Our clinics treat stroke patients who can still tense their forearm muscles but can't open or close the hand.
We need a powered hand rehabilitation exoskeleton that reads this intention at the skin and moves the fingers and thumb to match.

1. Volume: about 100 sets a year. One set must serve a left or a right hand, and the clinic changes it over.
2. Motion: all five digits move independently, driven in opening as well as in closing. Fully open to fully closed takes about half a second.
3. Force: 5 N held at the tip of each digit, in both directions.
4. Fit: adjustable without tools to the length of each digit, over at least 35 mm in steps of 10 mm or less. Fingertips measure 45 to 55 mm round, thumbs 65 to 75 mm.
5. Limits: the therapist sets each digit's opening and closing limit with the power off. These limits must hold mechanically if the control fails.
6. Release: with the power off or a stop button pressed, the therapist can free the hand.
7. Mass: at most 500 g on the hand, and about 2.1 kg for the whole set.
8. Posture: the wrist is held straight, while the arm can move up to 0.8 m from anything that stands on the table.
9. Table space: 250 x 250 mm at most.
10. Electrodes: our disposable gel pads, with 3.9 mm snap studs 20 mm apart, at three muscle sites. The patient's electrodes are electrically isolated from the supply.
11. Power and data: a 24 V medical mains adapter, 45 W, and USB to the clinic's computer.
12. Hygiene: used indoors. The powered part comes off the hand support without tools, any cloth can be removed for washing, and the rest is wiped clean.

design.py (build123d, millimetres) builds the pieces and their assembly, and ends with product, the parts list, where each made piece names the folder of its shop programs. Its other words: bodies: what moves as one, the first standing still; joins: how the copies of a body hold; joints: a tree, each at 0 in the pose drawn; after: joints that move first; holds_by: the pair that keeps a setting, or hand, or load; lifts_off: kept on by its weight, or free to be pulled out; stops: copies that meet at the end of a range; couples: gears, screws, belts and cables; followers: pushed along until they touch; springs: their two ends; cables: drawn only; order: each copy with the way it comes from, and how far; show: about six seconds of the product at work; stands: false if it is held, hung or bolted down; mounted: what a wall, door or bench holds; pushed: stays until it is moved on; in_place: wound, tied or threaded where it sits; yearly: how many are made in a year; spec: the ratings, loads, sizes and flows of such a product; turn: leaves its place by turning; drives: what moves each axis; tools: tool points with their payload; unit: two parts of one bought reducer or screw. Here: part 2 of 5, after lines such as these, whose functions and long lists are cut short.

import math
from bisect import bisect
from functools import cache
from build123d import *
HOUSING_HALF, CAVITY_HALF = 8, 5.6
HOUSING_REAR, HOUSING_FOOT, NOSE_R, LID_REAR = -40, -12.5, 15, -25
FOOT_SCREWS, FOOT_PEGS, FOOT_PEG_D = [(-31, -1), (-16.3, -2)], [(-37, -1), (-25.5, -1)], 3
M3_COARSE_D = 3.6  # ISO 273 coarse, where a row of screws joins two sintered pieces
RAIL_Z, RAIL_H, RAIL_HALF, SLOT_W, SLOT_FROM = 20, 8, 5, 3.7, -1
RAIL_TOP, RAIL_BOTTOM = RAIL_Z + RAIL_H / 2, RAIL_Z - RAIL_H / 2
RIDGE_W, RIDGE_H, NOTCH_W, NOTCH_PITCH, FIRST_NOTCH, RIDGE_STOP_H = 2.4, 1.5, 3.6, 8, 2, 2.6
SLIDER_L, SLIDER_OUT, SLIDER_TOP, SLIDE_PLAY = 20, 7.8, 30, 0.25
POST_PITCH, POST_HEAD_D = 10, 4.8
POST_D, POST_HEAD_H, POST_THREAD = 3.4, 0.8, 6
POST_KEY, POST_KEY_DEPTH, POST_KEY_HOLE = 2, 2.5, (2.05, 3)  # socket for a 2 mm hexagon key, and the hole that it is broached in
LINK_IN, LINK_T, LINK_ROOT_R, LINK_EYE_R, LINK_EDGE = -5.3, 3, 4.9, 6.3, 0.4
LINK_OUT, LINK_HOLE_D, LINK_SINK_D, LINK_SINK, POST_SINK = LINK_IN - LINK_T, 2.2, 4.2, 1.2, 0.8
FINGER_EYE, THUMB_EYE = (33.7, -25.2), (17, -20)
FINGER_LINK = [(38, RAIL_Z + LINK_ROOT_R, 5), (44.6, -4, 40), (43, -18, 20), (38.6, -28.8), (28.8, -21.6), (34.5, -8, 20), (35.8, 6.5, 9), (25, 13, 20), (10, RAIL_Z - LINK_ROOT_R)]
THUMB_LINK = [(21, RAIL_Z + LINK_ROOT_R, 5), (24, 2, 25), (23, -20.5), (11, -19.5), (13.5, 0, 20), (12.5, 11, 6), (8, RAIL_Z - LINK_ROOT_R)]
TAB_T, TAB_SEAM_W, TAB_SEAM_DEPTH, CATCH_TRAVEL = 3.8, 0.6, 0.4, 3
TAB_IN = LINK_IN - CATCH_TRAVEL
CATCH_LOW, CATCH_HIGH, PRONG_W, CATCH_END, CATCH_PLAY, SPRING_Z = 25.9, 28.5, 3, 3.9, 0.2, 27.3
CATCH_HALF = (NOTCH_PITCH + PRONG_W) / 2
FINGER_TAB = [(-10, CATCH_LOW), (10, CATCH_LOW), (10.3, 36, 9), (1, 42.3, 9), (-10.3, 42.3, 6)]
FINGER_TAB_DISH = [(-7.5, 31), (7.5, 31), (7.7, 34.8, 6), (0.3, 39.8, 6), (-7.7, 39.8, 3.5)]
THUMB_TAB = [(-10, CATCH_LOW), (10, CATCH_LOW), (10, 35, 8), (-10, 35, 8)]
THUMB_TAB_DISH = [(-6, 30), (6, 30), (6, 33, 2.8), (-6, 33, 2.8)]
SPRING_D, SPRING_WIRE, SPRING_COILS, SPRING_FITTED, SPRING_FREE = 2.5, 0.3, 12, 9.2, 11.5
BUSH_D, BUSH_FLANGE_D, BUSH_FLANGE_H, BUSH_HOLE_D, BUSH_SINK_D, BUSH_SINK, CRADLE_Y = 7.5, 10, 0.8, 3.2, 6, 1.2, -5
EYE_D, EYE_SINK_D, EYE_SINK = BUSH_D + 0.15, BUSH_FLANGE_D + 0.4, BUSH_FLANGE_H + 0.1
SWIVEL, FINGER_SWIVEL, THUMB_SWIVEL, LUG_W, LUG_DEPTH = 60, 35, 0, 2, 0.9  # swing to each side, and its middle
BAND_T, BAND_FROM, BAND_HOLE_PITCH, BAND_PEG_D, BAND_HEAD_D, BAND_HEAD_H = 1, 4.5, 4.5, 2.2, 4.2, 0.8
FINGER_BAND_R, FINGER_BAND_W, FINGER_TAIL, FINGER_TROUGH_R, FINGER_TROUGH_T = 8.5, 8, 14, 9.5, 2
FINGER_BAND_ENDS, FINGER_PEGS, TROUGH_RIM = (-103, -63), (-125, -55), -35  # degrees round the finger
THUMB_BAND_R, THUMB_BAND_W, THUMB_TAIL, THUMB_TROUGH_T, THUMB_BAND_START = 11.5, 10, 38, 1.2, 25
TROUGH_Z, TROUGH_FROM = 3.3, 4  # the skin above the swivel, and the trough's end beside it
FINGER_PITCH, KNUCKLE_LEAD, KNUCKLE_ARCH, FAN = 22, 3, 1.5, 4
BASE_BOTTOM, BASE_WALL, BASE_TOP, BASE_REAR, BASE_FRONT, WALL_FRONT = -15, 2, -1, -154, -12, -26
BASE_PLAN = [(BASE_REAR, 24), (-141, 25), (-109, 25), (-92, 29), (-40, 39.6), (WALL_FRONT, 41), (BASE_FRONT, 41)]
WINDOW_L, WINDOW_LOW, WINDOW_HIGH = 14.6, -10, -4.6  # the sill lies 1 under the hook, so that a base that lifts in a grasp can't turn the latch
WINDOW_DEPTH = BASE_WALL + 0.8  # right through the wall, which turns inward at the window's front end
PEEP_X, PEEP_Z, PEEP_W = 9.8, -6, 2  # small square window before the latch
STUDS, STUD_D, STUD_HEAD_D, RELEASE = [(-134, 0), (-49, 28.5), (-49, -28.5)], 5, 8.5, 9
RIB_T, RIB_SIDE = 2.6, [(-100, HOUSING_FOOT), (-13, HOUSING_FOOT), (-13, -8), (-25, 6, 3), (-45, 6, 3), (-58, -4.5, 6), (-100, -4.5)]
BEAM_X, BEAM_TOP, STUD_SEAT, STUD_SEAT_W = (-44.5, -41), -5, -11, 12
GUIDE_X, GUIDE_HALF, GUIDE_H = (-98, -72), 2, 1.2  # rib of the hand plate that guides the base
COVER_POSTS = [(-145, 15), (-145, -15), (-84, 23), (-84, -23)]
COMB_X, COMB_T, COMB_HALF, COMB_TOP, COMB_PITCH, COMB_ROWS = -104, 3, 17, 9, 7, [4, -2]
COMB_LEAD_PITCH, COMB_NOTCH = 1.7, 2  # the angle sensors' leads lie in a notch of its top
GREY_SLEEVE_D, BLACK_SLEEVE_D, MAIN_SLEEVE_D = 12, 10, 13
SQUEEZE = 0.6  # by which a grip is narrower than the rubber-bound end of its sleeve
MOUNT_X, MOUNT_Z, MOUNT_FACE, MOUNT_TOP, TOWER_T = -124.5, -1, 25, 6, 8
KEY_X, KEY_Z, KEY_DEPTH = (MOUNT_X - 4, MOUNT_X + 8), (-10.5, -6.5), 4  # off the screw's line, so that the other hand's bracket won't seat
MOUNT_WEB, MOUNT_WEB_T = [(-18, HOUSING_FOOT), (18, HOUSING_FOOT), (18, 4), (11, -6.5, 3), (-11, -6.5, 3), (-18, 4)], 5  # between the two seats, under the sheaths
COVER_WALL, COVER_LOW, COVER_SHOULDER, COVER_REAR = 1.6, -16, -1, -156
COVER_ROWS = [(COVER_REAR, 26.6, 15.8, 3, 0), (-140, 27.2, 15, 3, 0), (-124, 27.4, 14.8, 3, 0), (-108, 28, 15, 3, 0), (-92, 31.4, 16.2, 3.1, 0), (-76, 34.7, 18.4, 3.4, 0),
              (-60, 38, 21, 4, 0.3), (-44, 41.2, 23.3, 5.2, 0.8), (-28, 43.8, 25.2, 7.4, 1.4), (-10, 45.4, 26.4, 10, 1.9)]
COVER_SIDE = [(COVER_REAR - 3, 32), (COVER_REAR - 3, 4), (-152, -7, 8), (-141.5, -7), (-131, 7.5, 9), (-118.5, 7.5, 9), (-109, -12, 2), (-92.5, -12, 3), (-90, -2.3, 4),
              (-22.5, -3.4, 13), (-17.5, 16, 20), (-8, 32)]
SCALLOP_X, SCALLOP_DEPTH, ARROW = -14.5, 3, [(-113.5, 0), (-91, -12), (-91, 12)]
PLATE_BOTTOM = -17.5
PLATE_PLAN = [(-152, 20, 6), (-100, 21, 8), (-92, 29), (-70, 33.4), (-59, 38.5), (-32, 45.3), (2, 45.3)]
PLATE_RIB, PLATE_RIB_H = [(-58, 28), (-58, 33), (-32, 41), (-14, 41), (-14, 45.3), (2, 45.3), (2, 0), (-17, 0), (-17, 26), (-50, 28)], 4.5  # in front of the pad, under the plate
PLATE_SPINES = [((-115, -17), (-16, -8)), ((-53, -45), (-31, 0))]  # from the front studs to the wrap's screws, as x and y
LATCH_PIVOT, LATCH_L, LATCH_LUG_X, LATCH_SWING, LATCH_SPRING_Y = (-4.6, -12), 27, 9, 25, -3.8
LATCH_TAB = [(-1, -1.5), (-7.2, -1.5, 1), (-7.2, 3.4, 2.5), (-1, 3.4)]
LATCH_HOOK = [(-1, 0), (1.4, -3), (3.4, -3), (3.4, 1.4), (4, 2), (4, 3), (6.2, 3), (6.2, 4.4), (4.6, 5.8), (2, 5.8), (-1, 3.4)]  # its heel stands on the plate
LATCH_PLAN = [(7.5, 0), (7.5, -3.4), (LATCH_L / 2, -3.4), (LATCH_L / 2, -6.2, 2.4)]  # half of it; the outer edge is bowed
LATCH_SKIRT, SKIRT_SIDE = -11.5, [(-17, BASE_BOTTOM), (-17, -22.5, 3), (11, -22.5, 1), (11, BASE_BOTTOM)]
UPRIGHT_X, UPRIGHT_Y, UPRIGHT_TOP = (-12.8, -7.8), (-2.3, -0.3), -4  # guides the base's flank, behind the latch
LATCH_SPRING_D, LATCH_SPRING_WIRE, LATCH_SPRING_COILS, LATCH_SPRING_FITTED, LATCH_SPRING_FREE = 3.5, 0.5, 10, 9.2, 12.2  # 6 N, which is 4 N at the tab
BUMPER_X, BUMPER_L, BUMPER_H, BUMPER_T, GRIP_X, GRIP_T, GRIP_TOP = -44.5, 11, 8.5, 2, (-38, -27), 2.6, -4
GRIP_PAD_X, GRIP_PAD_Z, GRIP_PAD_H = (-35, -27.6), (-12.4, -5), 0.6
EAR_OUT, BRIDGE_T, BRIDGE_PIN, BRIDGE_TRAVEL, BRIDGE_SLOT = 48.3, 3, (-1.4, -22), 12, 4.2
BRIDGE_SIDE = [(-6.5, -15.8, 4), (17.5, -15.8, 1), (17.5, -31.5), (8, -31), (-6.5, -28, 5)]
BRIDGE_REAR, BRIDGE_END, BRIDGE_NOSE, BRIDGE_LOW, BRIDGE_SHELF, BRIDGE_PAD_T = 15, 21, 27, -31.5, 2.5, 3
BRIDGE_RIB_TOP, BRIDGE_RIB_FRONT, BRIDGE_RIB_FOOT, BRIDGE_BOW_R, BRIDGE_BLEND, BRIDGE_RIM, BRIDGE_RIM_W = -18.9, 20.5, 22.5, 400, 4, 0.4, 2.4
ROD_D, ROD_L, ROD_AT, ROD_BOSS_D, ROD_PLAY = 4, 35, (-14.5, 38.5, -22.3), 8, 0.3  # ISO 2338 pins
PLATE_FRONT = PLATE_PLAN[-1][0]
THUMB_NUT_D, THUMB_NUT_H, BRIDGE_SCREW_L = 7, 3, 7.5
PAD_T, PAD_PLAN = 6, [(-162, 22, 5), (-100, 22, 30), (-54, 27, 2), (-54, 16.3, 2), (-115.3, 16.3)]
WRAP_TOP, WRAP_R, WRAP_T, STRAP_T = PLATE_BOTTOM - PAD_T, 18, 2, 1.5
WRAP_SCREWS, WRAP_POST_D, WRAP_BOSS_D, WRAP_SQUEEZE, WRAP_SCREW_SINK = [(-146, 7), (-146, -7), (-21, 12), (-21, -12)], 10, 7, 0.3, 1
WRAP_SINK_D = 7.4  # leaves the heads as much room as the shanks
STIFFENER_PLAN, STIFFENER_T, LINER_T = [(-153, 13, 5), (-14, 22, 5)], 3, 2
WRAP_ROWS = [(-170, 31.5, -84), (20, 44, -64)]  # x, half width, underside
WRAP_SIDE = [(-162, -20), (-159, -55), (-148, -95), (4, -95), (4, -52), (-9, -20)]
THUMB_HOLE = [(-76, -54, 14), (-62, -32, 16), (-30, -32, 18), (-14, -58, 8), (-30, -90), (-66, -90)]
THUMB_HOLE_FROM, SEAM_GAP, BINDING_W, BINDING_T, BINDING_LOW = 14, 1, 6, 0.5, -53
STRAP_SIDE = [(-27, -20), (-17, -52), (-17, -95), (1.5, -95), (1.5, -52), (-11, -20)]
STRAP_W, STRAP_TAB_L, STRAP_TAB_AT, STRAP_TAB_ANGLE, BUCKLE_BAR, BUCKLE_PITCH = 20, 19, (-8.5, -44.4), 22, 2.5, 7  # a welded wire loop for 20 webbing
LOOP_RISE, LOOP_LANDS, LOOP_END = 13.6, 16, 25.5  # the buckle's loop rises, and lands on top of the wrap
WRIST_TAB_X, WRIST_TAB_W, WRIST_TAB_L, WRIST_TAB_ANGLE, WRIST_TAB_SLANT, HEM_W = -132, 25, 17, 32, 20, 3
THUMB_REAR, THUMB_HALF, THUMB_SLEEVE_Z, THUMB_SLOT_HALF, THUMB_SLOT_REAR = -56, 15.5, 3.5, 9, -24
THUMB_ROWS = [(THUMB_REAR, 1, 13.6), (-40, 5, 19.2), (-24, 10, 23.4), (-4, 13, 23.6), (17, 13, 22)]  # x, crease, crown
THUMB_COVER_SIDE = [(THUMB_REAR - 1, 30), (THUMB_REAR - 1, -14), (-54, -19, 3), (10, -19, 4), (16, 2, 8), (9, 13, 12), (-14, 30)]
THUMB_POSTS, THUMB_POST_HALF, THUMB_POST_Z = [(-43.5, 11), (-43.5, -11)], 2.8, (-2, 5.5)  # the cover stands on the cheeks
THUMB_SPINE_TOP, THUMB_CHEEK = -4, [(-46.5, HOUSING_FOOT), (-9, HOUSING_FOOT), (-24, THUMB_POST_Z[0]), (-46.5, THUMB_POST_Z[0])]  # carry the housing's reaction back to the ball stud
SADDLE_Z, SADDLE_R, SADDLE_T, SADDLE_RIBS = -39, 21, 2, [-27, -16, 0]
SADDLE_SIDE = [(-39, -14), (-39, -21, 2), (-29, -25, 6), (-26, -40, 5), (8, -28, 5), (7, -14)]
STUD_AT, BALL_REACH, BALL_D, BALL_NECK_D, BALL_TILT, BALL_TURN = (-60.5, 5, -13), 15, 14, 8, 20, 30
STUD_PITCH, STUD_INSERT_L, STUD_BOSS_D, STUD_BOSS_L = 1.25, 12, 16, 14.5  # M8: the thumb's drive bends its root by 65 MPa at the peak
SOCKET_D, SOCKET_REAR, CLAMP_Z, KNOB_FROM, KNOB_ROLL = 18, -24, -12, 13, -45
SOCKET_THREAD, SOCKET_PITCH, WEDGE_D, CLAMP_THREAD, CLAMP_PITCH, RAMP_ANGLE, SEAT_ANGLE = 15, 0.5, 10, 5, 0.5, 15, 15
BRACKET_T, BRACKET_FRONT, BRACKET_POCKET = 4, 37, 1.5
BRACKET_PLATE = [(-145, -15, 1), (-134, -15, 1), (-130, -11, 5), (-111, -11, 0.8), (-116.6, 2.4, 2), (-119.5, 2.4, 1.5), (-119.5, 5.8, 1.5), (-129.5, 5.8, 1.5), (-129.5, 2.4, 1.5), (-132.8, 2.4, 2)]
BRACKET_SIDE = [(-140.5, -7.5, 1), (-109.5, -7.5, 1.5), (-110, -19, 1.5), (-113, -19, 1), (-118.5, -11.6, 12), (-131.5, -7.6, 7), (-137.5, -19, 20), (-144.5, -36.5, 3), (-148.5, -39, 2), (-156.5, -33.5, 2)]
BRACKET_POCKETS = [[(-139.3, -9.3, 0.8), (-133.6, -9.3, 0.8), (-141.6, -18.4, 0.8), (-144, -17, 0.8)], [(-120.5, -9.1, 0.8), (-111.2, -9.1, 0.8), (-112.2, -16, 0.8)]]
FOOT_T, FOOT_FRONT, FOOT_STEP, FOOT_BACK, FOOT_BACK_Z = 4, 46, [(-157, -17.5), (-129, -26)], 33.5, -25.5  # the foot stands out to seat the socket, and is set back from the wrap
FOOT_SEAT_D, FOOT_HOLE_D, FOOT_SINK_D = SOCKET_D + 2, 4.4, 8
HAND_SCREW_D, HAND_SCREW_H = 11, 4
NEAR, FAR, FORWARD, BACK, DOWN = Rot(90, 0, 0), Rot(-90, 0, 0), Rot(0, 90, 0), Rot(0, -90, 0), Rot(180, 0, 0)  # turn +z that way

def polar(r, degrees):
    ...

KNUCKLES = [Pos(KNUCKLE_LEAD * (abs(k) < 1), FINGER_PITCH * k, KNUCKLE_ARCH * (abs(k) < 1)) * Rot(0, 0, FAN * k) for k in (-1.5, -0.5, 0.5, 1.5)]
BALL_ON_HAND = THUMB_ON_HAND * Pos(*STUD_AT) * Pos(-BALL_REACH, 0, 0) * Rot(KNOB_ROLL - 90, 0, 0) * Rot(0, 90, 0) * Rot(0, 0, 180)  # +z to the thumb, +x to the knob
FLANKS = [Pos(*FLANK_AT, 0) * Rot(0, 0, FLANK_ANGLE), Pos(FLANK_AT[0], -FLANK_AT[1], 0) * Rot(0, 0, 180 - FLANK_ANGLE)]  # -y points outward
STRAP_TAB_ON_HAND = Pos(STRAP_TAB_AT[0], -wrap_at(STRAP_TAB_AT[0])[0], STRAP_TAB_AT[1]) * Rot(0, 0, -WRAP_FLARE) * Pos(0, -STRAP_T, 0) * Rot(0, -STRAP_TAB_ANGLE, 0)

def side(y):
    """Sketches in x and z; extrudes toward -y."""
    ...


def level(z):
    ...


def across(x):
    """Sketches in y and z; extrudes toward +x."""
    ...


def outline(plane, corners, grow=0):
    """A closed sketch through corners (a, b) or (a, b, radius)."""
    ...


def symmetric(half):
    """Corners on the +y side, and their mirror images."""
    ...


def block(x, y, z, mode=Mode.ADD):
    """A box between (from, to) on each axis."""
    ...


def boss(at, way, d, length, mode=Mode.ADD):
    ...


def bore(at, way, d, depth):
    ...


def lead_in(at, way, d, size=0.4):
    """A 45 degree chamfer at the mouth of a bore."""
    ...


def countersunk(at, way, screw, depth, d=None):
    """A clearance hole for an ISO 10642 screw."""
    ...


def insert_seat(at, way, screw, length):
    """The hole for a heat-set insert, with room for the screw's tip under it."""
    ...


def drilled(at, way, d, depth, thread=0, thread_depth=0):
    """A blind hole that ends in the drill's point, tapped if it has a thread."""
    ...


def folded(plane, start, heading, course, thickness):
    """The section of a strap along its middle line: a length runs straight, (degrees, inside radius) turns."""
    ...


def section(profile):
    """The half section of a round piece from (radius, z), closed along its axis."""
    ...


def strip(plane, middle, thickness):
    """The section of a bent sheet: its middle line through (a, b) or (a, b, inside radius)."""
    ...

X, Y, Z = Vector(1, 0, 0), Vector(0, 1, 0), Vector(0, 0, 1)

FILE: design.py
def slider_catch(tab, dish):
    """Pushed in by its tab, it takes its two teeth out of the ridge."""
    window = (NOTCH_PITCH - PRONG_W) / 2
    with BuildPart() as catch:
        extrude(outline(side(TAB_IN), tab), TAB_T)
        fillet([e for f in faces().filter_by(Plane.XZ) for e in f.edges() if e.center().Z > CATCH_LOW + 0.1], 0.8)
        with BuildPart(mode=Mode.SUBTRACT):
            # The seam round the tab's rim
            seam = side(TAB_IN - TAB_T / 2)
            extrude(outline(seam, tab, 1), TAB_SEAM_W / 2, both=True)
            extrude(outline(seam, tab, -TAB_SEAM_DEPTH), TAB_SEAM_W / 2, both=True, mode=Mode.SUBTRACT)
            block((-CATCH_HALF - 3, CATCH_HALF + 3), (0, TAB_IN - TAB_T), (RAIL_TOP, CATCH_HIGH), Mode.SUBTRACT)
        extrude(outline(side(TAB_IN), dish), 1.2, mode=Mode.SUBTRACT)
        block((-CATCH_HALF - 0.3, CATCH_HALF + 0.3), (TAB_IN, TAB_IN - CATCH_TRAVEL), (CATCH_HIGH, SLIDER_TOP + 0.3), Mode.SUBTRACT)
        block((-CATCH_HALF, CATCH_HALF), (TAB_IN, CATCH_END), (CATCH_LOW, CATCH_HIGH))
        block((-window, window), (TAB_IN, RIDGE_W / 2), (CATCH_LOW, CATCH_HIGH), Mode.SUBTRACT)
        for s in (1, -1):
            block((s * window, s * CATCH_HALF), (-RIDGE_W / 2, CATCH_END), (RAIL_TOP + CATCH_PLAY, CATCH_LOW))
        bore((0, TAB_IN, SPRING_Z), -Y, SPRING_D + 0.5, SPRING_FITTED + TAB_IN)
    return catch.part


def make_finger_catch():
    return slider_catch(FINGER_TAB, FINGER_TAB_DISH)


def make_thumb_catch():
    return slider_catch(THUMB_TAB, THUMB_TAB_DISH)


def coil_spring(d, wire, length):
    with BuildPart() as spring:
        boss((0, 0, 0), Z, d, length)
        bore((0, 0, 0), Z, d - 2 * wire, length)
    return spring.part


def make_catch_spring():
    return coil_spring(SPRING_D, SPRING_WIRE, SPRING_FITTED)


POST_L = SLIDER_OUT - POST_HEAD_H - LINK_IN + POST_SINK
POST_PROFILE = [(POST_HEAD_D / 2 - 0.2, -POST_HEAD_H), (POST_HEAD_D / 2, 0.2 - POST_HEAD_H), (POST_HEAD_D / 2, 0), (POST_D / 2, 0), (POST_D / 2, POST_L - 0.2), (POST_D / 2 - 0.2, POST_L)]


def make_guide_post():
    with BuildPart() as post:
        revolve(section(POST_PROFILE), Axis.Z)
        bore((0, 0, -POST_HEAD_H), Z, 1.6, POST_L + POST_HEAD_H)
        bore((0, 0, POST_L), -Z, 2, POST_THREAD)
        drilled((0, 0, -POST_HEAD_H), Z, *POST_KEY_HOLE)
        with BuildSketch(level(-POST_HEAD_H)):
            RegularPolygon(POST_KEY / 2, 6, major_radius=False)
        extrude(amount=POST_KEY_DEPTH, mode=Mode.SUBTRACT)
    return post.part


def link_side(y, corners, eye):
    with BuildSketch(side(y)) as sketch:
        add(outline(Plane.XY, [(-POST_PITCH / 2, RAIL_Z + LINK_ROOT_R), *corners, (-POST_PITCH / 2, RAIL_Z - LINK_ROOT_R)]))
        with Locations((-POST_PITCH / 2, RAIL_Z)):
            Circle(LINK_ROOT_R)
        with Locations(eye):
            Circle(LINK_EYE_R)
    return sketch.sketch


def sector(eye, swivel, reach):
    """The recess in which a cradle's lug swings: a point on each flank, and between them where the flanks meet."""
    apex = Vector(eye) + Vector(polar(LUG_W / 2 / math.sin(math.radians(SWIVEL)), 90 - swivel))
    return [tuple(apex + Vector(polar(abs(s) * reach, s * SWIVEL - 90 - swivel)))[:2] for s in (1, 0, -1)]


def link(corners, eye, swivel):
    """The bent link from a slider to the fingertip."""
    with BuildPart() as part:
        extrude(link_side(LINK_IN, corners, eye), LINK_T)
        chamfer(faces().sort_by(Axis.Y)[0].edges(), LINK_EDGE)
        for x in (-POST_PITCH / 2, POST_PITCH / 2):
            bore((x, LINK_OUT, RAIL_Z), Y, LINK_HOLE_D, LINK_T)
            bore((x, LINK_OUT, RAIL_Z), Y, LINK_SINK_D, LINK_SINK)
            bore((x, LINK_IN, RAIL_Z), -Y, POST_D + 0.1, POST_SINK)
        bore((eye[0], LINK_OUT, eye[1]), Y, EYE_D, LINK_T)
        bore((eye[0], LINK_OUT, eye[1]), Y, EYE_SINK_D, EYE_SINK)
        extrude(outline(side(LINK_IN), sector(eye, swivel, 20)), LUG_DEPTH + 0.3, dir=-Y, mode=Mode.SUBTRACT)
    return part.part


def make_finger_link():
    return link(FINGER_LINK, FINGER_EYE, FINGER_SWIVEL)


def make_thumb_link():
    return link(THUMB_LINK, THUMB_EYE, THUMB_SWIVEL)


BUSH_L = CRADLE_Y - LINK_OUT
BUSH_PROFILE = [(BUSH_FLANGE_D / 2, 0), (BUSH_FLANGE_D / 2, BUSH_FLANGE_H), (BUSH_D / 2, BUSH_FLANGE_H), (BUSH_D / 2, BUSH_L - 0.3), (BUSH_D / 2 - 0.3, BUSH_L)]


def make_swivel_bush():
    with BuildPart() as bush:
        revolve(section(BUSH_PROFILE), Axis.Z)
        bore((0, 0, 0), Z, BUSH_HOLE_D, BUSH_L)
        bore((0, 0, 0), Z, BUSH_SINK_D, BUSH_SINK)
    return bush.part


def band_axis(radius, trough):
    """The middle of a band's loop, as (y, z) in its cradle."""
    return CRADLE_Y + BAND_T + radius, TROUGH_Z - trough + radius


def cradle_stem(length):
    """The boss that the swivel screw goes into, and the lug that limits the swing."""
    boss((0, CRADLE_Y, 0), Y, BUSH_D, length)
    block((-LUG_W / 2, LUG_W / 2), (LINK_IN - LUG_DEPTH, CRADLE_Y + 2.5), (0.2 - LINK_EYE_R, -BUSH_D / 2 - 0.3))
    block((-LUG_W / 2, LUG_W / 2), (CRADLE_Y, CRADLE_Y + 2.5), (0.2 - LINK_EYE_R, -3))


def band_peg(at, way, layers):
    """A headed peg that so many layers of a band are buttoned on."""
    length = layers * (BAND_T + 0.1)
    boss(at - way, way, BAND_PEG_D, 1 + length)
    boss(at + way * length, way, BAND_HEAD_D, BAND_HEAD_H)


def band_hole(at, way):
    bore(at - way * 0.15, way, BAND_PEG_D + 0.2, BAND_T + 0.3)


def radial(degrees):
    return Vector(0, *polar(1, degrees))


FINGER_LOOP = Vector(-BAND_FROM - FINGER_BAND_W / 2, *band_axis(FINGER_BAND_R, FINGER_TROUGH_T))
THUMB_LOOP = Vector(BAND_FROM + THUMB_BAND_W / 2, *band_axis(THUMB_BAND_R, THUMB_TROUGH_T))


def make_finger_cradle():
    """A shallow trough under the fingertip, with a peg for each end of the band."""
    _, y, z = FINGER_LOOP
    length = TROUGH_FROM + BAND_FROM + FINGER_BAND_W + 1
    with BuildPart() as cradle:
        with BuildSketch(across(TROUGH_FROM)):
            with Locations((y, z)):
                Circle(FINGER_BAND_R)
            with Locations((y, z + polar(FINGER_BAND_R, TROUGH_RIM)[1])):
                Rectangle(3 * FINGER_BAND_R, 2 * FINGER_BAND_R, align=(Align.CENTER, Align.MIN), mode=Mode.SUBTRACT)
        extrude(amount=-length)
        cradle_stem(1.5 * FINGER_BAND_R)
        for angle in FINGER_PEGS:
            band_peg(FINGER_LOOP + radial(angle) * FINGER_BAND_R, radial(angle), 1)
        bore((TROUGH_FROM, y, TROUGH_Z + FINGER_TROUGH_R), -X, 2 * FINGER_TROUGH_R, length)
        insert_seat((0, CRADLE_Y, 0), Y, 3, 4)
    return cradle.part


def make_finger_band():
    """A silicone strap: from one peg over the finger to the other, where it has its row of holes."""
    (start, end), (root, peg), middle = FINGER_BAND_ENDS, FINGER_PEGS, FINGER_BAND_R + BAND_T / 2
    first = FINGER_LOOP + radial(start) * middle
    with BuildPart() as band:
        extrude(folded(across(FINGER_LOOP.X), (first.Y, first.Z), start - 90, [(end - start - 360, FINGER_BAND_R), FINGER_TAIL], BAND_T), FINGER_BAND_W / 2, both=True)
        for angle in (root, *[peg + math.degrees(k * BAND_HOLE_PITCH / middle) for k in range(3)]):
            band_hole(FINGER_LOOP + radial(angle) * FINGER_BAND_R, radial(angle))
        for k in (1, 2):
            band_hole(FINGER_LOOP + radial(end) * FINGER_BAND_R + radial(end - 90) * (k * BAND_HOLE_PITCH - math.radians(peg - end) * middle), radial(end))
    return band.part


def make_thumb_cradle():
    """A trough under the thumb's tip, with the peg that both ends of the band are buttoned on."""
    _, y, z = THUMB_LOOP
    radius, step, length = THUMB_BAND_R, BAND_T + 0.1, TROUGH_FROM + BAND_FROM + THUMB_BAND_W + 1
    with BuildPart() as cradle:
        with BuildSketch(across(-TROUGH_FROM)):
            with Locations((y + step / 2, z - step)):
                Circle(radius + step / 2)
            with Locations((y, z - polar(radius, THUMB_BAND_START)[1] - 0.8)):
                Rectangle(3 * radius, 3 * radius, align=(Align.CENTER, Align.MIN), mode=Mode.SUBTRACT)
            with Locations((y, z)):
                Circle(radius)
                with Locations((0, 3)):
                    Rectangle(3 * radius, radius, align=(Align.CENTER, Align.MIN), mode=Mode.SUBTRACT)
                with Locations((0, -step)):
                    Rectangle(2 * radius, radius, align=(Align.MAX, Align.MIN), mode=Mode.SUBTRACT)
        extrude(amount=length)
        cradle_stem(1.5 * radius)
        band_peg(THUMB_LOOP + Y * radius, Y, 2)
        bore((-TROUGH_FROM, y, z), X, 2 * (radius - THUMB_TROUGH_T), length)
        insert_seat((0, CRADLE_Y, 0), Y, 3, 4)
    return cradle.part


def make_thumb_band():
    """A silicone strap: once round thumb and trough; its outer end has the row of holes."""
    x, y, z = THUMB_LOOP
    radius, width, step = THUMB_BAND_R, THUMB_BAND_W, BAND_T + 0.1
    with BuildPart() as band:
        with BuildSketch(across(x - width / 2)):
            with BuildLine():
                flanks = []
                for t in (0, BAND_T):
                    over = CenterArc((y, z), radius + t, -THUMB_BAND_START, 180 + THUMB_BAND_START)
                    under = CenterArc((y + step / 2, z - step), radius + step / 2 + t, 180, 180)
                    Line(over @ 1, under @ 0)
                    flanks.append((over @ 0, Line(under @ 1, under @ 1 + Y * (step + THUMB_TAIL)) @ 1))
                for a, b in zip(*flanks):
                    Line(a, b)
            make_face()
        extrude(amount=width)
        band_hole(THUMB_LOOP + Y * radius, Y)
        for k in range(3):
            band_hole(THUMB_LOOP + Y * (radius + step) + Z * k * BAND_HOLE_PITCH, Y)
        for k in (1, 2):
            way = radial(-math.degrees((k * BAND_HOLE_PITCH - step) / (radius + step)))
            bore(Vector(x, y + step / 2, z - step) + way * (radius + step / 2 - 0.2), way, BAND_PEG_D + 0.2, 2 * BAND_T)
        # The tail narrows in two barbs that the fingers pull on
        for s in (1, -1):
            barbs = [(0.5, 0.3), (0.3, 0.36), (0.45, 0.44), (0.3, 0.68), (0.36, 0.74), (0.18, 1.01), (0.6, 1.01), (0.6, 0.3)]
            extrude(outline(side(y + radius + 3), [(x + s * a * width, z + b * THUMB_TAIL) for a, b in barbs]), 3 - step + 0.05, mode=Mode.SUBTRACT)
    return band.part


# ---------------------------------------------------------------- base and cover
def housing_seat(place):
    """Pegs and screw holes for a housing, in a floor under it."""
    for x, y in FOOT_PEGS:
        boss((place * Pos(x, y, HOUSING_FOOT)).position, Z, FOOT_PEG_D, 1.5)
    for x, y in FOOT_SCREWS:
        at = (place * Pos(x, y, 0)).position
        countersunk((at.X, at.Y, BASE_BOTTOM), Z, 3, 5, M3_COARSE_D)

def make_base():
    with BuildPart() as base:
        extrude(outline(level(BASE_BOTTOM), symmetric(BASE_PLAN)), BASE_TOP - BASE_BOTTOM)
        room = [(BASE_REAR + 4, BASE_PLAN[0][1] - BASE_WALL)] + [(x, y - BASE_WALL) for x, y in BASE_PLAN[1:]]
        extrude(outline(level(HOUSING_FOOT), symmetric(room)), 20, mode=Mode.SUBTRACT)
        block((WALL_FRONT, 0), (-50, 50), (HOUSING_FOOT, 10), Mode.SUBTRACT)
        # Lower jaw of the sleeve's grip; the cover's rear wall is the upper
        bore((BASE_REAR, 0, BASE_TOP), X, GREY_SLEEVE_D - SQUEEZE, 5)
        for k in (-1, 0, 1):
            extrude(outline(Plane(Pos(0, k * FINGER_PITCH, 0) * Rot(0, 0, k * FAN) * NEAR), RIB_SIDE), RIB_T / 2, both=True)
        with BuildPart():
            block(BEAM_X, (-50, 50), (HOUSING_FOOT, BEAM_TOP))
            extrude(outline(level(BASE_BOTTOM), symmetric(BASE_PLAN)), 20, mode=Mode.INTERSECT)
        extrude(outline(across(MOUNT_X), MOUNT_WEB), MOUNT_WEB_T / 2, both=True)
        for s in (1, -1):
            # Seat of the thumb unit
            tower = [(MOUNT_X - 13, HOUSING_FOOT), (MOUNT_X + 13, HOUSING_FOOT), (MOUNT_X + 5, MOUNT_TOP, 3), (MOUNT_X - 5, MOUNT_TOP, 3)]
            extrude(outline(side(s * (MOUNT_FACE - TOWER_T / 2)), tower), TOWER_T / 2, both=True)
            insert_seat((MOUNT_X, s * MOUNT_FACE, MOUNT_Z), -Y * s, 4, 6)
            block((KEY_X[0] - 0.1, KEY_X[1] + 0.1), (s * MOUNT_FACE, s * (MOUNT_FACE - KEY_DEPTH - 0.3)), (KEY_Z[0] - 0.1, KEY_Z[1] + 0.1), Mode.SUBTRACT)
            # Slot of the sheath comb
            block((COMB_X - 2, COMB_X + COMB_T + 2), (s * (COMB_HALF - 2), s * 24), (HOUSING_FOOT, BASE_TOP))
        block((COMB_X - 0.1, COMB_X + COMB_T + 0.1), (-COMB_HALF - 0.1, COMB_HALF + 0.1), (HOUSING_FOOT, BASE_TOP), Mode.SUBTRACT)
        for flank, s in zip(FLANKS, (1, -1)):
            with Locations(flank):
                # Grip for sliding the unit off, and the seat of its rubber pad
                block([s * x for x in GRIP_X], (1, -GRIP_T), (BASE_BOTTOM, GRIP_TOP))
                block([s * x for x in GRIP_PAD_X], (-GRIP_T, -GRIP_T - GRIP_PAD_H), GRIP_PAD_Z)
                block((s * (BUMPER_X - BUMPER_L / 2), s * GRIP_X[0]), (1, -GRIP_T), (BASE_BOTTOM, PLATE_BOTTOM + BUMPER_H))
                block((s * (PEEP_X - PEEP_W / 2), s * (PEEP_X + PEEP_W / 2)), (-1, 4), (PEEP_Z - PEEP_W / 2, PEEP_Z + PEEP_W / 2), Mode.SUBTRACT)
            window = [(-WINDOW_L / 2, WINDOW_LOW, 1), (WINDOW_L / 2, WINDOW_LOW, 1), (WINDOW_L / 2, WINDOW_HIGH, 1), (-WINDOW_L / 2, WINDOW_HIGH, 1)]
            extrude(outline(Plane(flank * Pos(0, WINDOW_DEPTH, 0) * NEAR), window), WINDOW_DEPTH + 0.7, mode=Mode.SUBTRACT)
        for knuckle in KNUCKLES[1:3]:
            with Locations(knuckle):
                block((HOUSING_REAR, BASE_FRONT + 0.5), (-HOUSING_HALF, HOUSING_HALF), (BASE_BOTTOM - KNUCKLE_ARCH, HOUSING_FOOT))
        for knuckle in KNUCKLES:
            housing_seat(knuckle)
        for x, y in COVER_POSTS:
            countersunk((x, y, BASE_BOTTOM), Z, 3, 3)
        # Groove and keyholes for the hand plate's rib and studs
        block((GUIDE_X[0] - RELEASE, GUIDE_X[1] + 0.2), (-GUIDE_HALF - 0.2, GUIDE_HALF + 0.2), (BASE_BOTTOM, BASE_BOTTOM + GUIDE_H + 0.2), Mode.SUBTRACT)
        for x, y in STUDS:
            with BuildSketch(level(HOUSING_FOOT)):
                SlotCenterPoint((x - RELEASE / 2, y), (x, y), STUD_SEAT_W)
            extrude(amount=STUD_SEAT - HOUSING_FOOT)
            with BuildSketch(level(BASE_BOTTOM)):
                SlotCenterPoint((x - RELEASE / 2, y), (x, y), STUD_D + 0.3)
                with Locations((x - RELEASE, y)):
                    Circle(STUD_HEAD_D / 2 + 0.3)
            extrude(amount=STUD_SEAT - BASE_BOTTOM, mode=Mode.SUBTRACT)
    return base.part


def make_sheath_comb():
    with BuildPart() as comb:
        extrude(outline(across(COMB_X), [(-COMB_HALF, HOUSING_FOOT), (COMB_HALF, HOUSING_FOOT), (COMB_HALF, COMB_TOP, 4), (-COMB_HALF, COMB_TOP, 4)]), COMB_T)
        for k in range(4):
            for z in COMB_ROWS:
                bore((COMB_X, (k - 1.5) * COMB_PITCH, z), X, 3, COMB_T)
        block((COMB_X, COMB_X + COMB_T), (-2 * COMB_LEAD_PITCH, 2 * COMB_LEAD_PITCH), (COMB_TOP - COMB_NOTCH, COMB_TOP), Mode.SUBTRACT)
    return comb.part


def cover_section(x, half, crown, fullness, flute, wall):
    """A full arch on upright sides, with a flute between each two fingers."""
    fine = []
    for k in range(1, 400):
        c, s = polar(1, 180 * k / 400)
        y = (half - wall) * math.copysign(abs(c) ** (2 / fullness), c)
        pitch = FINGER_PITCH * half / COVER_ROWS[-1][1]
        dip = flute * math.cos(math.pi * min(abs(y) / pitch, 1.5)) ** 2 + KNUCKLE_ARCH * (y / half) ** 2 * min(flute, 1)
        fine.append((y, COVER_SHOULDER + (crown - wall - dip - COVER_SHOULDER) * s ** (2 / fullness)))
    path = [(half - wall, COVER_LOW - wall), *fine, (wall - half, COVER_LOW - wall)]
    run = [0]
    for a, b in zip(path, path[1:]):
        run.append(run[-1] + math.dist(a, b))
    spots = [(min(bisect(run, s := run[-1] * k / 40), len(run) - 1), s) for k in range(41)]
    points = [Vector(path[i]) + (Vector(path[i - 1]) - Vector(path[i])) * ((run[i] - s) / (run[i] - run[i - 1])) for i, s in spots]
    with BuildSketch(across(x)) as sketch:
        with BuildLine():
            add(Edge.make_spline(points, parameters=list(range(41))))
            Line(points[-1], points[0])
        make_face()
    return sketch.sketch


def faired(rows):
    """The rows, with one more on a smooth curve between each two."""
    ends = [[2 * a - b for a, b in zip(*pair)] for pair in (rows[:2], rows[:-3:-1])]
    run = [ends[0], *rows, ends[1]]
    between = [[(9 * (b + c) - a - d) / 16 for a, b, c, d in zip(*run[k:k + 4])] for k in range(len(rows) - 1)]
    return [row for pair in zip(rows, between) for row in pair] + [rows[-1]]


@cache
def cover_body(wall):
    with BuildPart() as body:
        loft([cover_section(*row, wall) for row in faired(COVER_ROWS)])
    return body.part


def make_dorsal_cover():
    with BuildPart() as cover:
        add(cover_body(0))
        with BuildPart(mode=Mode.SUBTRACT):
            add(cover_body(COVER_WALL))
            block((COVER_REAR - 1, COVER_REAR + COVER_WALL), (-50, 50), (-30, 30), Mode.SUBTRACT)
            block((COVER_REAR - 1, COVER_REAR + 3), (-BASE_PLAN[0][1] - 0.3, BASE_PLAN[0][1] + 0.3), (-30, BASE_TOP))
        extrude(outline(side(0), COVER_SIDE), 60, both=True, mode=Mode.INTERSECT)
        with BuildSketch(level(0)):
            with BuildLine():
                edge = [(SCALLOP_X - SCALLOP_DEPTH * math.cos(math.pi * k / 4) ** 2 + KNUCKLE_LEAD * math.cos(math.pi * k / 16) ** 2 - 1.5, FINGER_PITCH * k / 4) for k in range(-9, 10)]
                Spline(edge)
                Polyline(edge[-1], (0, edge[-1][1]), (0, edge[0][1]), edge[0])
            make_face()
        extrude(amount=30, mode=Mode.SUBTRACT)
        # Posts for the screws from below, and ribs that keep sleeve and comb down
        with BuildPart():
            for x, y in COVER_POSTS:
                boss((x, y, HOUSING_FOOT), Z, 7, 40)
            block((COVER_REAR + 1, BASE_REAR + 4), (-10, 10), (BASE_TOP + 0.2, 30))
            block((COMB_X, COMB_X + COMB_T), (-10, 10), (COMB_TOP + 0.1, 30))
            add(cover_body(COVER_WALL / 2), mode=Mode.INTERSECT)
        for x, y in COVER_POSTS:
            insert_seat((x, y, HOUSING_FOOT), Z, 3, 4)
        bore((COVER_REAR, 0, BASE_TOP), X, GREY_SLEEVE_D - SQUEEZE, 7)
        with BuildPart(mode=Mode.SUBTRACT):
            extrude(outline(level(0), ARROW), 30)
            add(cover_body(0.5), mode=Mode.SUBTRACT)
    return cover.part


# ---------------------------------------------------------------- hand plate, latches and knuckle bridge
def make_hand_plate():
    y, z = LATCH_PIVOT
    ramp = math.tan(math.radians(LATCH_SWING))
    with BuildPart() as flank:
        # Skirt under the latch; its slope is the latch's stop
        crest = y + (BASE_BOTTOM - z + 1.5 / math.cos(math.radians(LATCH_SWING))) / ramp
        extrude(outline(across(-17), [(1, BASE_BOTTOM), (crest, BASE_BOTTOM), (LATCH_SKIRT, BASE_BOTTOM - (crest - LATCH_SKIRT) * ramp), (LATCH_SKIRT, -22.5, 1), (-5, -22.5, 1), (-3, PLATE_BOTTOM), (1, PLATE_BOTTOM)]), 28)
        extrude(outline(side(0), SKIRT_SIDE), 15, both=True, mode=Mode.INTERSECT)
        block(UPRIGHT_X, UPRIGHT_Y, (BASE_BOTTOM, UPRIGHT_TOP))
        bore((0, y + LATCH_SPRING_Y, z + 0.5 - LATCH_SPRING_FITTED), Z, LATCH_SPRING_D + 0.5, 8)
        for x in (-LATCH_LUG_X, LATCH_LUG_X):
            extrude(outline(across(x), [(y - 2.3, BASE_BOTTOM), (y + 2.3, BASE_BOTTOM), (y + 2.3, z + 2.3, 2.2), (y - 2.3, z + 2.3, 2.2)]), 1.2, both=True)
        bore((-12, y, z), X, 2, 24)
    with BuildPart() as plate:
        add(flank.part.moved(FLANKS[0]))
        # Ear that the knuckle bridge is clamped to, and the seat of its rod
        extrude(outline(side(3 - EAR_OUT), [(-13.5, BASE_BOTTOM), (2, BASE_BOTTOM), (2, -27.5, 2), (-6, -27.5, 3)]), 3)
        boss((BRIDGE_PIN[0], -EAR_OUT, BRIDGE_PIN[1]), Y, 6.6, 6)
        extrude(outline(level(PLATE_BOTTOM), [(x, -y) for x, y in PLATE_RIB]), PLATE_RIB_H, dir=-Z)
        for spine in PLATE_SPINES:
            block(*spine, (PLATE_BOTTOM - PLATE_RIB_H, PLATE_BOTTOM))
        rod = Vector(PLATE_FRONT, -ROD_AT[1], ROD_AT[2])
        boss(rod, -X, ROD_BOSS_D, PLATE_FRONT - ROD_AT[0] + 2)
        bore(rod, -X, ROD_D + 0.1, PLATE_FRONT - ROD_AT[0])
        bore(rod, -X, ROD_D / 2, PLATE_FRONT - ROD_AT[0] + 2)
        lead_in(rod, -X, ROD_D + 0.1)
        insert_seat((BRIDGE_PIN[0], -EAR_OUT, BRIDGE_PIN[1]), Y, 3, 4)
        mirror(about=Plane.XZ)
        extrude(outline(level(PLATE_BOTTOM), symmetric(PLATE_PLAN)), BASE_BOTTOM - PLATE_BOTTOM)
        block(GUIDE_X, (-GUIDE_HALF, GUIDE_HALF), (BASE_BOTTOM, BASE_BOTTOM + GUIDE_H))
        for at in STUDS:
            boss((*at, BASE_BOTTOM), Z, STUD_D, STUD_SEAT - BASE_BOTTOM + 0.2)
            with Locations((*at, STUD_SEAT + 0.2)):
                Cone(STUD_HEAD_D / 2, STUD_HEAD_D / 2 - 0.8, 2, align=(Align.CENTER, Align.CENTER, Align.MIN))
        for at in WRAP_SCREWS:
            boss((*at, PLATE_BOTTOM), -Z, WRAP_POST_D, PAD_T + WRAP_SQUEEZE)
            bore((*at, BASE_BOTTOM), -Z, WRAP_SINK_D, WRAP_SCREW_SINK)
            countersunk((*at, BASE_BOTTOM - WRAP_SCREW_SINK), -Z, 3, 10, M3_COARSE_D)
    return plate.part


def make_side_latch():
    """Pressed down by its tab, it swings its hook out of the base's window."""
    with BuildPart() as latch:
        extrude(outline(across(0), LATCH_TAB), LATCH_L / 2, both=True)
        extrude(outline(level(-2), [*LATCH_PLAN, (0, -7.8, 40), *[(-x, *rest) for x, *rest in reversed(LATCH_PLAN)]]), 6, dir=Z, mode=Mode.INTERSECT)
        extrude(outline(side(0), [(s * LATCH_L / 2, z, 2) for s, z in ((-1, -1.5), (1, -1.5), (1, 3.4), (-1, 3.4))]), 8, mode=Mode.INTERSECT)
        boss((-7.5, 0, 0), X, 4.4, 15)
        extrude(outline(across(0), LATCH_HOOK), WINDOW_L / 2 - 0.3, both=True)
        bore((-8, 0, 0), X, 2.4, 16)
        bore((0, LATCH_SPRING_Y, 0.5), -Z, LATCH_SPRING_D + 0.5, 3)
    return latch.part


def make_latch_spring():
    return coil_spring(LATCH_SPRING_D, LATCH_SPRING_WIRE, LATCH_SPRING_FITTED)


def make_side_bumper():
    with BuildPart() as bumper:
        extrude(outline(Plane.XY, [(-BUMPER_L / 2, 0, 1), (BUMPER_L / 2, 0, 1), (BUMPER_L / 2, BUMPER_H, 4), (-BUMPER_L / 2, BUMPER_H, 4)]), BUMPER_T)
    return bumper.part


def bridge_plan(z, lip=0):
    half = EAR_OUT + BRIDGE_T
    with BuildSketch(level(z)) as plan:
        with BuildLine():
            Polyline((BRIDGE_END + lip, -half), (BRIDGE_REAR, -half), (BRIDGE_REAR, half), (BRIDGE_END + lip, half))
            ThreePointArc((BRIDGE_END + lip, half), (BRIDGE_NOSE + lip, 0), (BRIDGE_END + lip, -half))
        make_face()
        fillet(vertices().group_by(Axis.X)[-1], 2.5)
    return plan.sketch


def make_knuckle_bridge():
    """Slid forward, it keeps the first phalanges from rising as the fingers are opened."""
    x, z = BRIDGE_PIN
    shelf = BRIDGE_LOW + BRIDGE_SHELF
    rib = [(0, BRIDGE_LOW), (BRIDGE_NOSE + 1, BRIDGE_LOW), (BRIDGE_NOSE + 1, shelf), (BRIDGE_RIB_FOOT, shelf, BRIDGE_BLEND), (BRIDGE_RIB_FRONT, BRIDGE_RIB_TOP, 1), (0, BRIDGE_RIB_TOP)]
    with BuildPart() as bridge:
        revolve(outline(side(0), rib), Axis((BRIDGE_RIB_FRONT - BRIDGE_BOW_R, 0, 0), Z), -12)
        extrude(bridge_plan(BRIDGE_LOW), BRIDGE_RIB_TOP - BRIDGE_LOW, mode=Mode.INTERSECT)
        extrude(outline(side(-EAR_OUT), BRIDGE_SIDE), BRIDGE_T)
        with BuildSketch(across(BRIDGE_REAR)):
            SlotCenterPoint((-ROD_AT[1], ROD_AT[2]), (ROD_PLAY - ROD_AT[1], ROD_AT[2]), ROD_D + ROD_PLAY)
        extrude(amount=BRIDGE_NOSE - BRIDGE_REAR, mode=Mode.SUBTRACT)
        lead_in((BRIDGE_REAR, -ROD_AT[1], ROD_AT[2]), X, ROD_D + ROD_PLAY, 0.5)
        # The slot, in its raised rim
        for width, mode in ((BRIDGE_SLOT + 2 * BRIDGE_RIM_W, Mode.ADD), (BRIDGE_SLOT, Mode.SUBTRACT)):
            with BuildSketch(side(-EAR_OUT)):
                SlotCenterPoint((x + BRIDGE_TRAVEL / 2, z), (x + (BRIDGE_SLOT - 3) / 2, z), width)
            extrude(amount=BRIDGE_T + BRIDGE_RIM, mode=mode)
        mirror(about=Plane.XZ)
    return bridge.part


def make_bridge_pad():
    with BuildPart() as pad:
        extrude(bridge_plan(BRIDGE_LOW - BRIDGE_PAD_T, 1), BRIDGE_PAD_T)
    return pad.part


def thumb_screw_profile(d, length, head_d, head_h):
    """Thread, relief and knurled head of a hand screw as (radius, z); the head bears at z = 0."""
    relief = 0.36 * d
    return [(d / 2 - 0.4, -length), (d / 2, 0.4 - length), (d / 2, -1.5), (relief, -1.5), (relief, 0), (head_d / 2, 0), (head_d / 2, head_h - 0.6), (head_d / 2 - 0.6, head_h)]


BRIDGE_SCREW_PROFILE = thumb_screw_profile(3, BRIDGE_SCREW_L, THUMB_NUT_D, THUMB_NUT_H)
HAND_SCREW_PROFILE = thumb_screw_profile(4, 10, HAND_SCREW_D, HAND_SCREW_H)


def make_bridge_screw():
    with BuildPart() as screw:
        revolve(section(BRIDGE_SCREW_PROFILE), Axis.Z)
    return screw.part


def make_hand_screw():
    with BuildPart() as screw:
        revolve(section(HAND_SCREW_PROFILE), Axis.Z)
    return screw.part


# ---------------------------------------------------------------- soft goods
def make_dorsal_pad():
    with BuildPart() as pad:
        extrude(outline(level(WRAP_TOP), symmetric(PAD_PLAN)), PAD_T)
        for at in WRAP_SCREWS[:2]:
            bore((*at, WRAP_TOP), Z, WRAP_POST_D + 0.4, PAD_T)
    return pad.part


def make_stiffener():
    """Lies inside the wrap, along the back of hand and wrist."""
    with BuildPart() as stiffener:
        extrude(outline(level(WRAP_TOP - WRAP_T - STIFFENER_T), symmetric(STIFFENER_PLAN)), STIFFENER_T)
        for at in WRAP_SCREWS:
            boss((*at, WRAP_TOP - WRAP_T), Z, WRAP_BOSS_D, WRAP_T - WRAP_SQUEEZE)
            insert_seat((*at, WRAP_TOP - WRAP_SQUEEZE), -Z, 3, 4)
    return stiffener.part


def make_liner():
    with BuildPart() as liner:
        extrude(outline(level(WRAP_TOP - WRAP_T - STIFFENER_T - LINER_T), symmetric(STIFFENER_PLAN)), LINER_T)
    return liner.part


def wrap_skin(keep):
    """The part of the support's outer face that lies within a body."""
    with BuildPart() as form:
        loft([outline(across(x), [(-half, low), (half, low), (half, WRAP_TOP), (-half, WRAP_TOP)]) for x, half, low in WRAP_ROWS], ruled=True)
        fillet([e for e in edges() if e.length > 100], WRAP_R)
    return Shell([piece for face in form.faces() if abs(face.normal_at().X) < 0.5 for piece in Compound(face.intersect(keep) or []).faces()])


def make_wrist_support():
    """A laminate wrap, open along the palm, with a hole for the thumb of either hand."""
    with BuildPart() as keep:
        extrude(outline(side(0), WRAP_SIDE), 60, both=True)
        extrude(outline(side(-THUMB_HOLE_FROM), THUMB_HOLE), 40, mode=Mode.SUBTRACT)
        extrude(outline(side(THUMB_HOLE_FROM + 40), THUMB_HOLE), 40, mode=Mode.SUBTRACT)
        block((-200, 50), (-SEAM_GAP / 2, SEAM_GAP / 2), (-100, -50), Mode.SUBTRACT)
        # The legs before the thumb holes end free; the palm strap closes them
        for s in (1, -1):
            block((-40, 50), (s * THUMB_HOLE_FROM, s * (THUMB_HOLE_FROM + 2 * SEAM_GAP)), (-100, -50), Mode.SUBTRACT)
    with BuildPart() as support:
        add(Solid.thicken(wrap_skin(keep.part), -WRAP_T))
        for at in WRAP_SCREWS:
            bore((*at, WRAP_TOP), -Z, WRAP_BOSS_D + 0.4, WRAP_T)
    return support.part


def make_palm_strap():
    """Sewn to the wrap's far side, it passes under the palm and ends below the buckle."""
    with BuildPart() as keep:
        extrude(outline(side(0), STRAP_SIDE), 60, both=True)
        block((-50, 50), (-31, 31), (-40, 0), Mode.SUBTRACT)
        with Locations(STRAP_TAB_ON_HAND):
            block((-30, 30), (-10, 30), (-BUCKLE_BAR, 40), Mode.SUBTRACT)
    with BuildPart() as strap:
        add(Solid.thicken(wrap_skin(keep.part), STRAP_T))
    return strap.part


def binding(s):
    """The tape that is stitched round a thumb hole."""
    with BuildPart() as keep:
        extrude(outline(side(0), THUMB_HOLE, BINDING_W), -60 * s)
        extrude(outline(side(0), THUMB_HOLE), -60 * s, mode=Mode.SUBTRACT)
        extrude(outline(side(0), STRAP_SIDE, 0.5), -60 * s, mode=Mode.SUBTRACT)
        block((-100, STRAP_SIDE[1][0]), (-60, 60), (BINDING_LOW, 0), Mode.INTERSECT)
    with BuildPart() as tape:
        add(Solid.thicken(wrap_skin(keep.part), BINDING_T))
    return tape.part


def make_near_binding():
    return binding(-1)


def make_far_binding():
    return binding(1)


FOLD_R = BUCKLE_BAR / 2 + 0.3


def fold_back(angle):
    """The course of a strap round a bar of the buckle, and back onto itself at an angle."""
    cos, sin = polar(1, abs(angle))
    return [(math.copysign(180, angle) + angle, FOLD_R), (2 * FOLD_R - (2 * FOLD_R + STRAP_T) * (1 - cos) - 0.02) / sin, (-angle, FOLD_R)]


def make_strap_tab():
    """The palm strap's hook-and-loop end: pulled through the buckle and folded back, it draws the strap tight."""
    with BuildPart() as tab:
        extrude(folded(across(0), (-STRAP_T / 2, -10), 90, [10, *fold_back(30), STRAP_TAB_L - 8], STRAP_T), STRAP_W / 2, both=True)
    return tab.part


def make_buckle_loop():
    """Sewn round the buckle's upper bar, and to the top of the wrap."""
    top = WRAP_TOP - STRAP_TAB_AT[1]
    with BuildPart() as form:
        extrude(outline(across(0).rotated((0, STRAP_TAB_ANGLE, 0)), [(0, -10), (0, LOOP_RISE, 4), (LOOP_LANDS, top, WRAP_R), (40, top), (40, -10)]), 40, both=True)
    with BuildPart() as keep:
        block((-STRAP_W / 2, STRAP_W / 2), (-1, LOOP_END), (BUCKLE_PITCH + 0.7, 40))
    with BuildPart() as loop:
        add(Solid.thicken(Shell([piece for face in form.faces() for piece in Compound(face.intersect(keep.part) or []).faces()]), STRAP_T))
        extrude(folded(across(0), (-STRAP_T / 2, BUCKLE_PITCH + 0.7), -90, [0.7, *fold_back(-45), 1.5], STRAP_T), STRAP_W / 2, both=True)
    return loop.part


TAB_TIP = Vector(-12, -STRAP_T / 2) + Vector(polar(WRIST_TAB_L, 180 + WRIST_TAB_ANGLE))
TAB_END = Pos(-WRIST_TAB_W / 2, TAB_TIP.X, TAB_TIP.Y) * Rot(WRIST_TAB_ANGLE, 0, 0)


def make_wrist_tab():
    """The hook-and-loop tab that closes the support under the wrist."""
    with BuildPart() as tab:
        extrude(strip(across(0), [(14, -STRAP_T / 2), (-12, -STRAP_T / 2, 6), (TAB_TIP.X, TAB_TIP.Y)], STRAP_T), WRIST_TAB_W / 2, both=True)
        with Locations(TAB_END * Rot(0, 0, WRIST_TAB_SLANT)):
            block((-5, 2 * WRIST_TAB_W), (-15, 0), (-3, 3), Mode.SUBTRACT)
    return tab.part


def make_tab_hem():
    """The tape that is stitched along that tab's end."""
    rise = WRIST_TAB_W * math.tan(math.radians(WRIST_TAB_SLANT))
    with BuildPart() as hem:
        extrude(outline(level(STRAP_T / 2), [(0, 0), (WRIST_TAB_W, rise), (WRIST_TAB_W, rise + HEM_W), (0, HEM_W)]), BINDING_T)
    return hem.part


# ---------------------------------------------------------------- thumb unit
def make_thumb_base():
    x, y, z = STUD_AT
    half = THUMB_HALF - COVER_WALL - 0.3
    with BuildPart() as base:
        # Saddle on the thumb's metacarpal, and its ribs
        boss((-45, 0, SADDLE_Z), X, 2 * (SADDLE_R + SADDLE_T), 60)
        extrude(outline(side(0), SADDLE_SIDE), 30, both=True, mode=Mode.INTERSECT)
        for rib in SADDLE_RIBS:
            extrude(outline(across(rib), [(-19.5, -27), (19.5, -27), (17.5, -19.4), (half, -19.4), (half, BASE_BOTTOM), (-half, BASE_BOTTOM), (-half, -19.4), (-17.5, -19.4)]), 0.8, both=True)
        block((-38, 4), (-6, 6), (SADDLE_Z + SADDLE_R - 2, BASE_BOTTOM))
        block((THUMB_REAR, -38), (-6, 7.5), (SADDLE_Z + SADDLE_R, BASE_BOTTOM))
        bore((-45, 0, SADDLE_Z), X, 2 * SADDLE_R, 60)
        block((THUMB_REAR, -9), (-half, half), (BASE_BOTTOM, HOUSING_FOOT))
        # Rear wall: lower jaw of the sleeve's grip, and the boss for the ball stud
        extrude(outline(across(THUMB_REAR), [(-half, HOUSING_FOOT), (half, HOUSING_FOOT), (half, 0), (half - 1.5, THUMB_SLEEVE_Z), (1.5 - half, THUMB_SLEEVE_Z), (-half, 0)]), 3)
        bore((THUMB_REAR, 0, THUMB_SLEEVE_Z), X, BLACK_SLEEVE_D - SQUEEZE, 3)
        boss(STUD_AT, X, STUD_BOSS_D, STUD_BOSS_L)
        block((THUMB_REAR, HOUSING_REAR - 0.3), (-7.8, 7.8), (HOUSING_FOOT, THUMB_SPINE_TOP))
        block((THUMB_CHEEK[0][0], HOUSING_REAR - 0.3), (-half, half), (HOUSING_FOOT, THUMB_SPINE_TOP))
        for s in (1, -1):
            extrude(outline(side(s * half), THUMB_CHEEK), half - HOUSING_HALF - 0.8, dir=-Y * s)
        bore(STUD_AT, X, BALL_NECK_D + 1, STUD_INSERT_L)
        bore(STUD_AT, X, BALL_NECK_D + 0.3, STUD_INSERT_L + 1)
        housing_seat(Location())
        for screw in FOOT_SCREWS:
            bore((*screw, BASE_BOTTOM), -Z, 7.2, 6)
        for post in THUMB_POSTS:
            countersunk((*post, BASE_BOTTOM), Z, 2, THUMB_POST_Z[0] - BASE_BOTTOM)
    return base.part


def thumb_body(wall):
    with BuildPart() as body:
        for x, crease, crown in THUMB_ROWS:
            half, low, rise = THUMB_HALF - wall, -21 - wall, crown - wall - crease
            with BuildSketch(across(x)):
                with BuildLine():
                    Polyline((-half, crease), (-half, low), (half, low), (half, crease))
                    Spline((half, crease), (0.62 * half, crease + 0.8 * rise), (0, crease + rise), (-0.62 * half, crease + 0.8 * rise), (-half, crease))
                make_face()
        loft()
    return body.part


def make_thumb_cover():
    with BuildPart() as cover:
        add(thumb_body(0))
        with BuildPart(mode=Mode.SUBTRACT):
            add(thumb_body(COVER_WALL))
            block((THUMB_REAR - 1, THUMB_REAR + 3), (-20, 20), (THUMB_SLEEVE_Z + 0.2, 30), Mode.SUBTRACT)
        extrude(outline(side(0), THUMB_COVER_SIDE), 20, both=True, mode=Mode.INTERSECT)
        extrude(outline(level(0), symmetric([(THUMB_SLOT_REAR, THUMB_SLOT_HALF - 1, 6), (-10, THUMB_SLOT_HALF + 2, 20), (20, THUMB_SLOT_HALF + 2)])), 30, mode=Mode.SUBTRACT)
        bore((THUMB_REAR, 0, THUMB_SLEEVE_Z), X, BLACK_SLEEVE_D - SQUEEZE, 4)
        for x, y in THUMB_POSTS:
            block((x - THUMB_POST_HALF, x + THUMB_POST_HALF), (y - math.copysign(THUMB_POST_HALF, y), math.copysign(THUMB_HALF - 1, y)), THUMB_POST_Z)
            insert_seat((x, y, THUMB_POST_Z[0]), Z, 2, 4)
    return cover.part

def make_thumb_bracket():
    """Keyed into the base's near seat, it carries the ball socket for a left hand."""
    foot, plate = Plane(BALL_ON_HAND * Pos(0, 0, SOCKET_REAR)), MOUNT_FACE + BRACKET_T
    with BuildPart() as bracket:
        extrude(outline(side(-plate), BRACKET_SIDE), FOOT_FRONT - plate, dir=-Y)
        extrude(outline(side(-FOOT_FRONT), [*FOOT_STEP, (-100, FOOT_STEP[1][1]), (-100, 0), (FOOT_STEP[0][0], 0)]), FOOT_FRONT - BRACKET_FRONT, dir=Y, mode=Mode.SUBTRACT)
        block((-160, -130), (-plate, -FOOT_BACK), (FOOT_BACK_Z, -45), Mode.SUBTRACT)
        for pocket in BRACKET_POCKETS:
            extrude(outline(side(-BRACKET_FRONT), pocket), BRACKET_POCKET, dir=Y, mode=Mode.SUBTRACT)
        extrude(outline(side(-MOUNT_FACE), BRACKET_PLATE), BRACKET_T, dir=-Y)
        block(KEY_X, (-MOUNT_FACE, KEY_DEPTH - MOUNT_FACE), KEY_Z)
        bore((MOUNT_X, -MOUNT_FACE, MOUNT_Z), -Y, FOOT_HOLE_D, BRACKET_T)
        # Seat of the ball socket, and an open recess for its screw's head
        bore(foot.origin, foot.z_dir, FOOT_SEAT_D, 10)
        bore(foot.origin, -foot.z_dir, FOOT_HOLE_D, FOOT_T)
        with BuildSketch(Plane(foot.origin - foot.z_dir * FOOT_T, Y - foot.z_dir * foot.z_dir.Y, -foot.z_dir)):
            SlotCenterPoint((FOOT_SINK_D, 0), (0, 0), FOOT_SINK_D)
        extrude(amount=12, mode=Mode.SUBTRACT)
    return bracket.part


def make_right_thumb_bracket():
    """For a right hand it takes the other's place, in the base's far seat."""
    with BuildPart() as bracket:
        add(make_thumb_bracket())
        mirror(about=Plane.XZ, mode=Mode.REPLACE)
    return bracket.part


# The ball mount's pieces stand on the ball's centre, with +z toward the thumb.
# The clamp screw pushes a ramp under the wedge, and draws it back by its head. Its thread and tip and both faces of the ramp have MoS2 grease; ball, cup and seat stay dry.
# At a friction of 0.15 throughout, 0.35 N m on the knob lift the wedge with 1000 N and lock the ball with 2.9 N m or more; the thumb's drive asks 1.9 at its peak.
CAP_REAR, CAP_FRONT, CAP_THROAT, SPIGOT_RELIEF, SPIGOT_END, WEDGE_FLOOR = -8.5, 4.2, 6.3, -7.4, -4.5, -14.8
SOCKET_PROFILE = [(SOCKET_D / 2 - 0.5, SOCKET_REAR), (SOCKET_D / 2, SOCKET_REAR + 0.5), (SOCKET_D / 2, CAP_REAR), (SOCKET_THREAD / 2 - 0.5, CAP_REAR), (SOCKET_THREAD / 2 - 0.5, SPIGOT_RELIEF),
                  (SOCKET_THREAD / 2, SPIGOT_RELIEF), (SOCKET_THREAD / 2, SPIGOT_END - 0.4), (SOCKET_THREAD / 2 - 0.4, SPIGOT_END)]
CAP_PROFILE = [(SOCKET_D / 2, CAP_REAR), (SOCKET_D / 2, 0.5), (8.7, 2.2), (8.1, 3.5), (7.4, CAP_FRONT)]
SEAT_R, SEAT_Z = polar(BALL_D / 2, SEAT_ANGLE)  # where the cap bears on the ball
SEAT_SLOPE = math.tan(math.radians(SEAT_ANGLE))
CAP_BORE_R = (SOCKET_THREAD - SOCKET_PITCH) / 2
CAP_INSIDE = [(CAP_BORE_R, CAP_REAR), (CAP_BORE_R, SEAT_Z - (CAP_BORE_R - SEAT_R) / SEAT_SLOPE), (CAP_THROAT, SEAT_Z + (SEAT_R - CAP_THROAT) / SEAT_SLOPE), (CAP_THROAT + 0.4, CAP_FRONT)]
CUP_Z = -BALL_D / 2 / math.sin(math.radians(59))  # point of the wedge's drilled cup
WEDGE_R, WEDGE_TOP, WEDGE_BLANK = WEDGE_D / 2 - 0.05, -5.6, 7
RAMP_D, RAMP_X, RAMP_Z, RAMP_BLANK = 8, 0.3, -9.8, 6.5
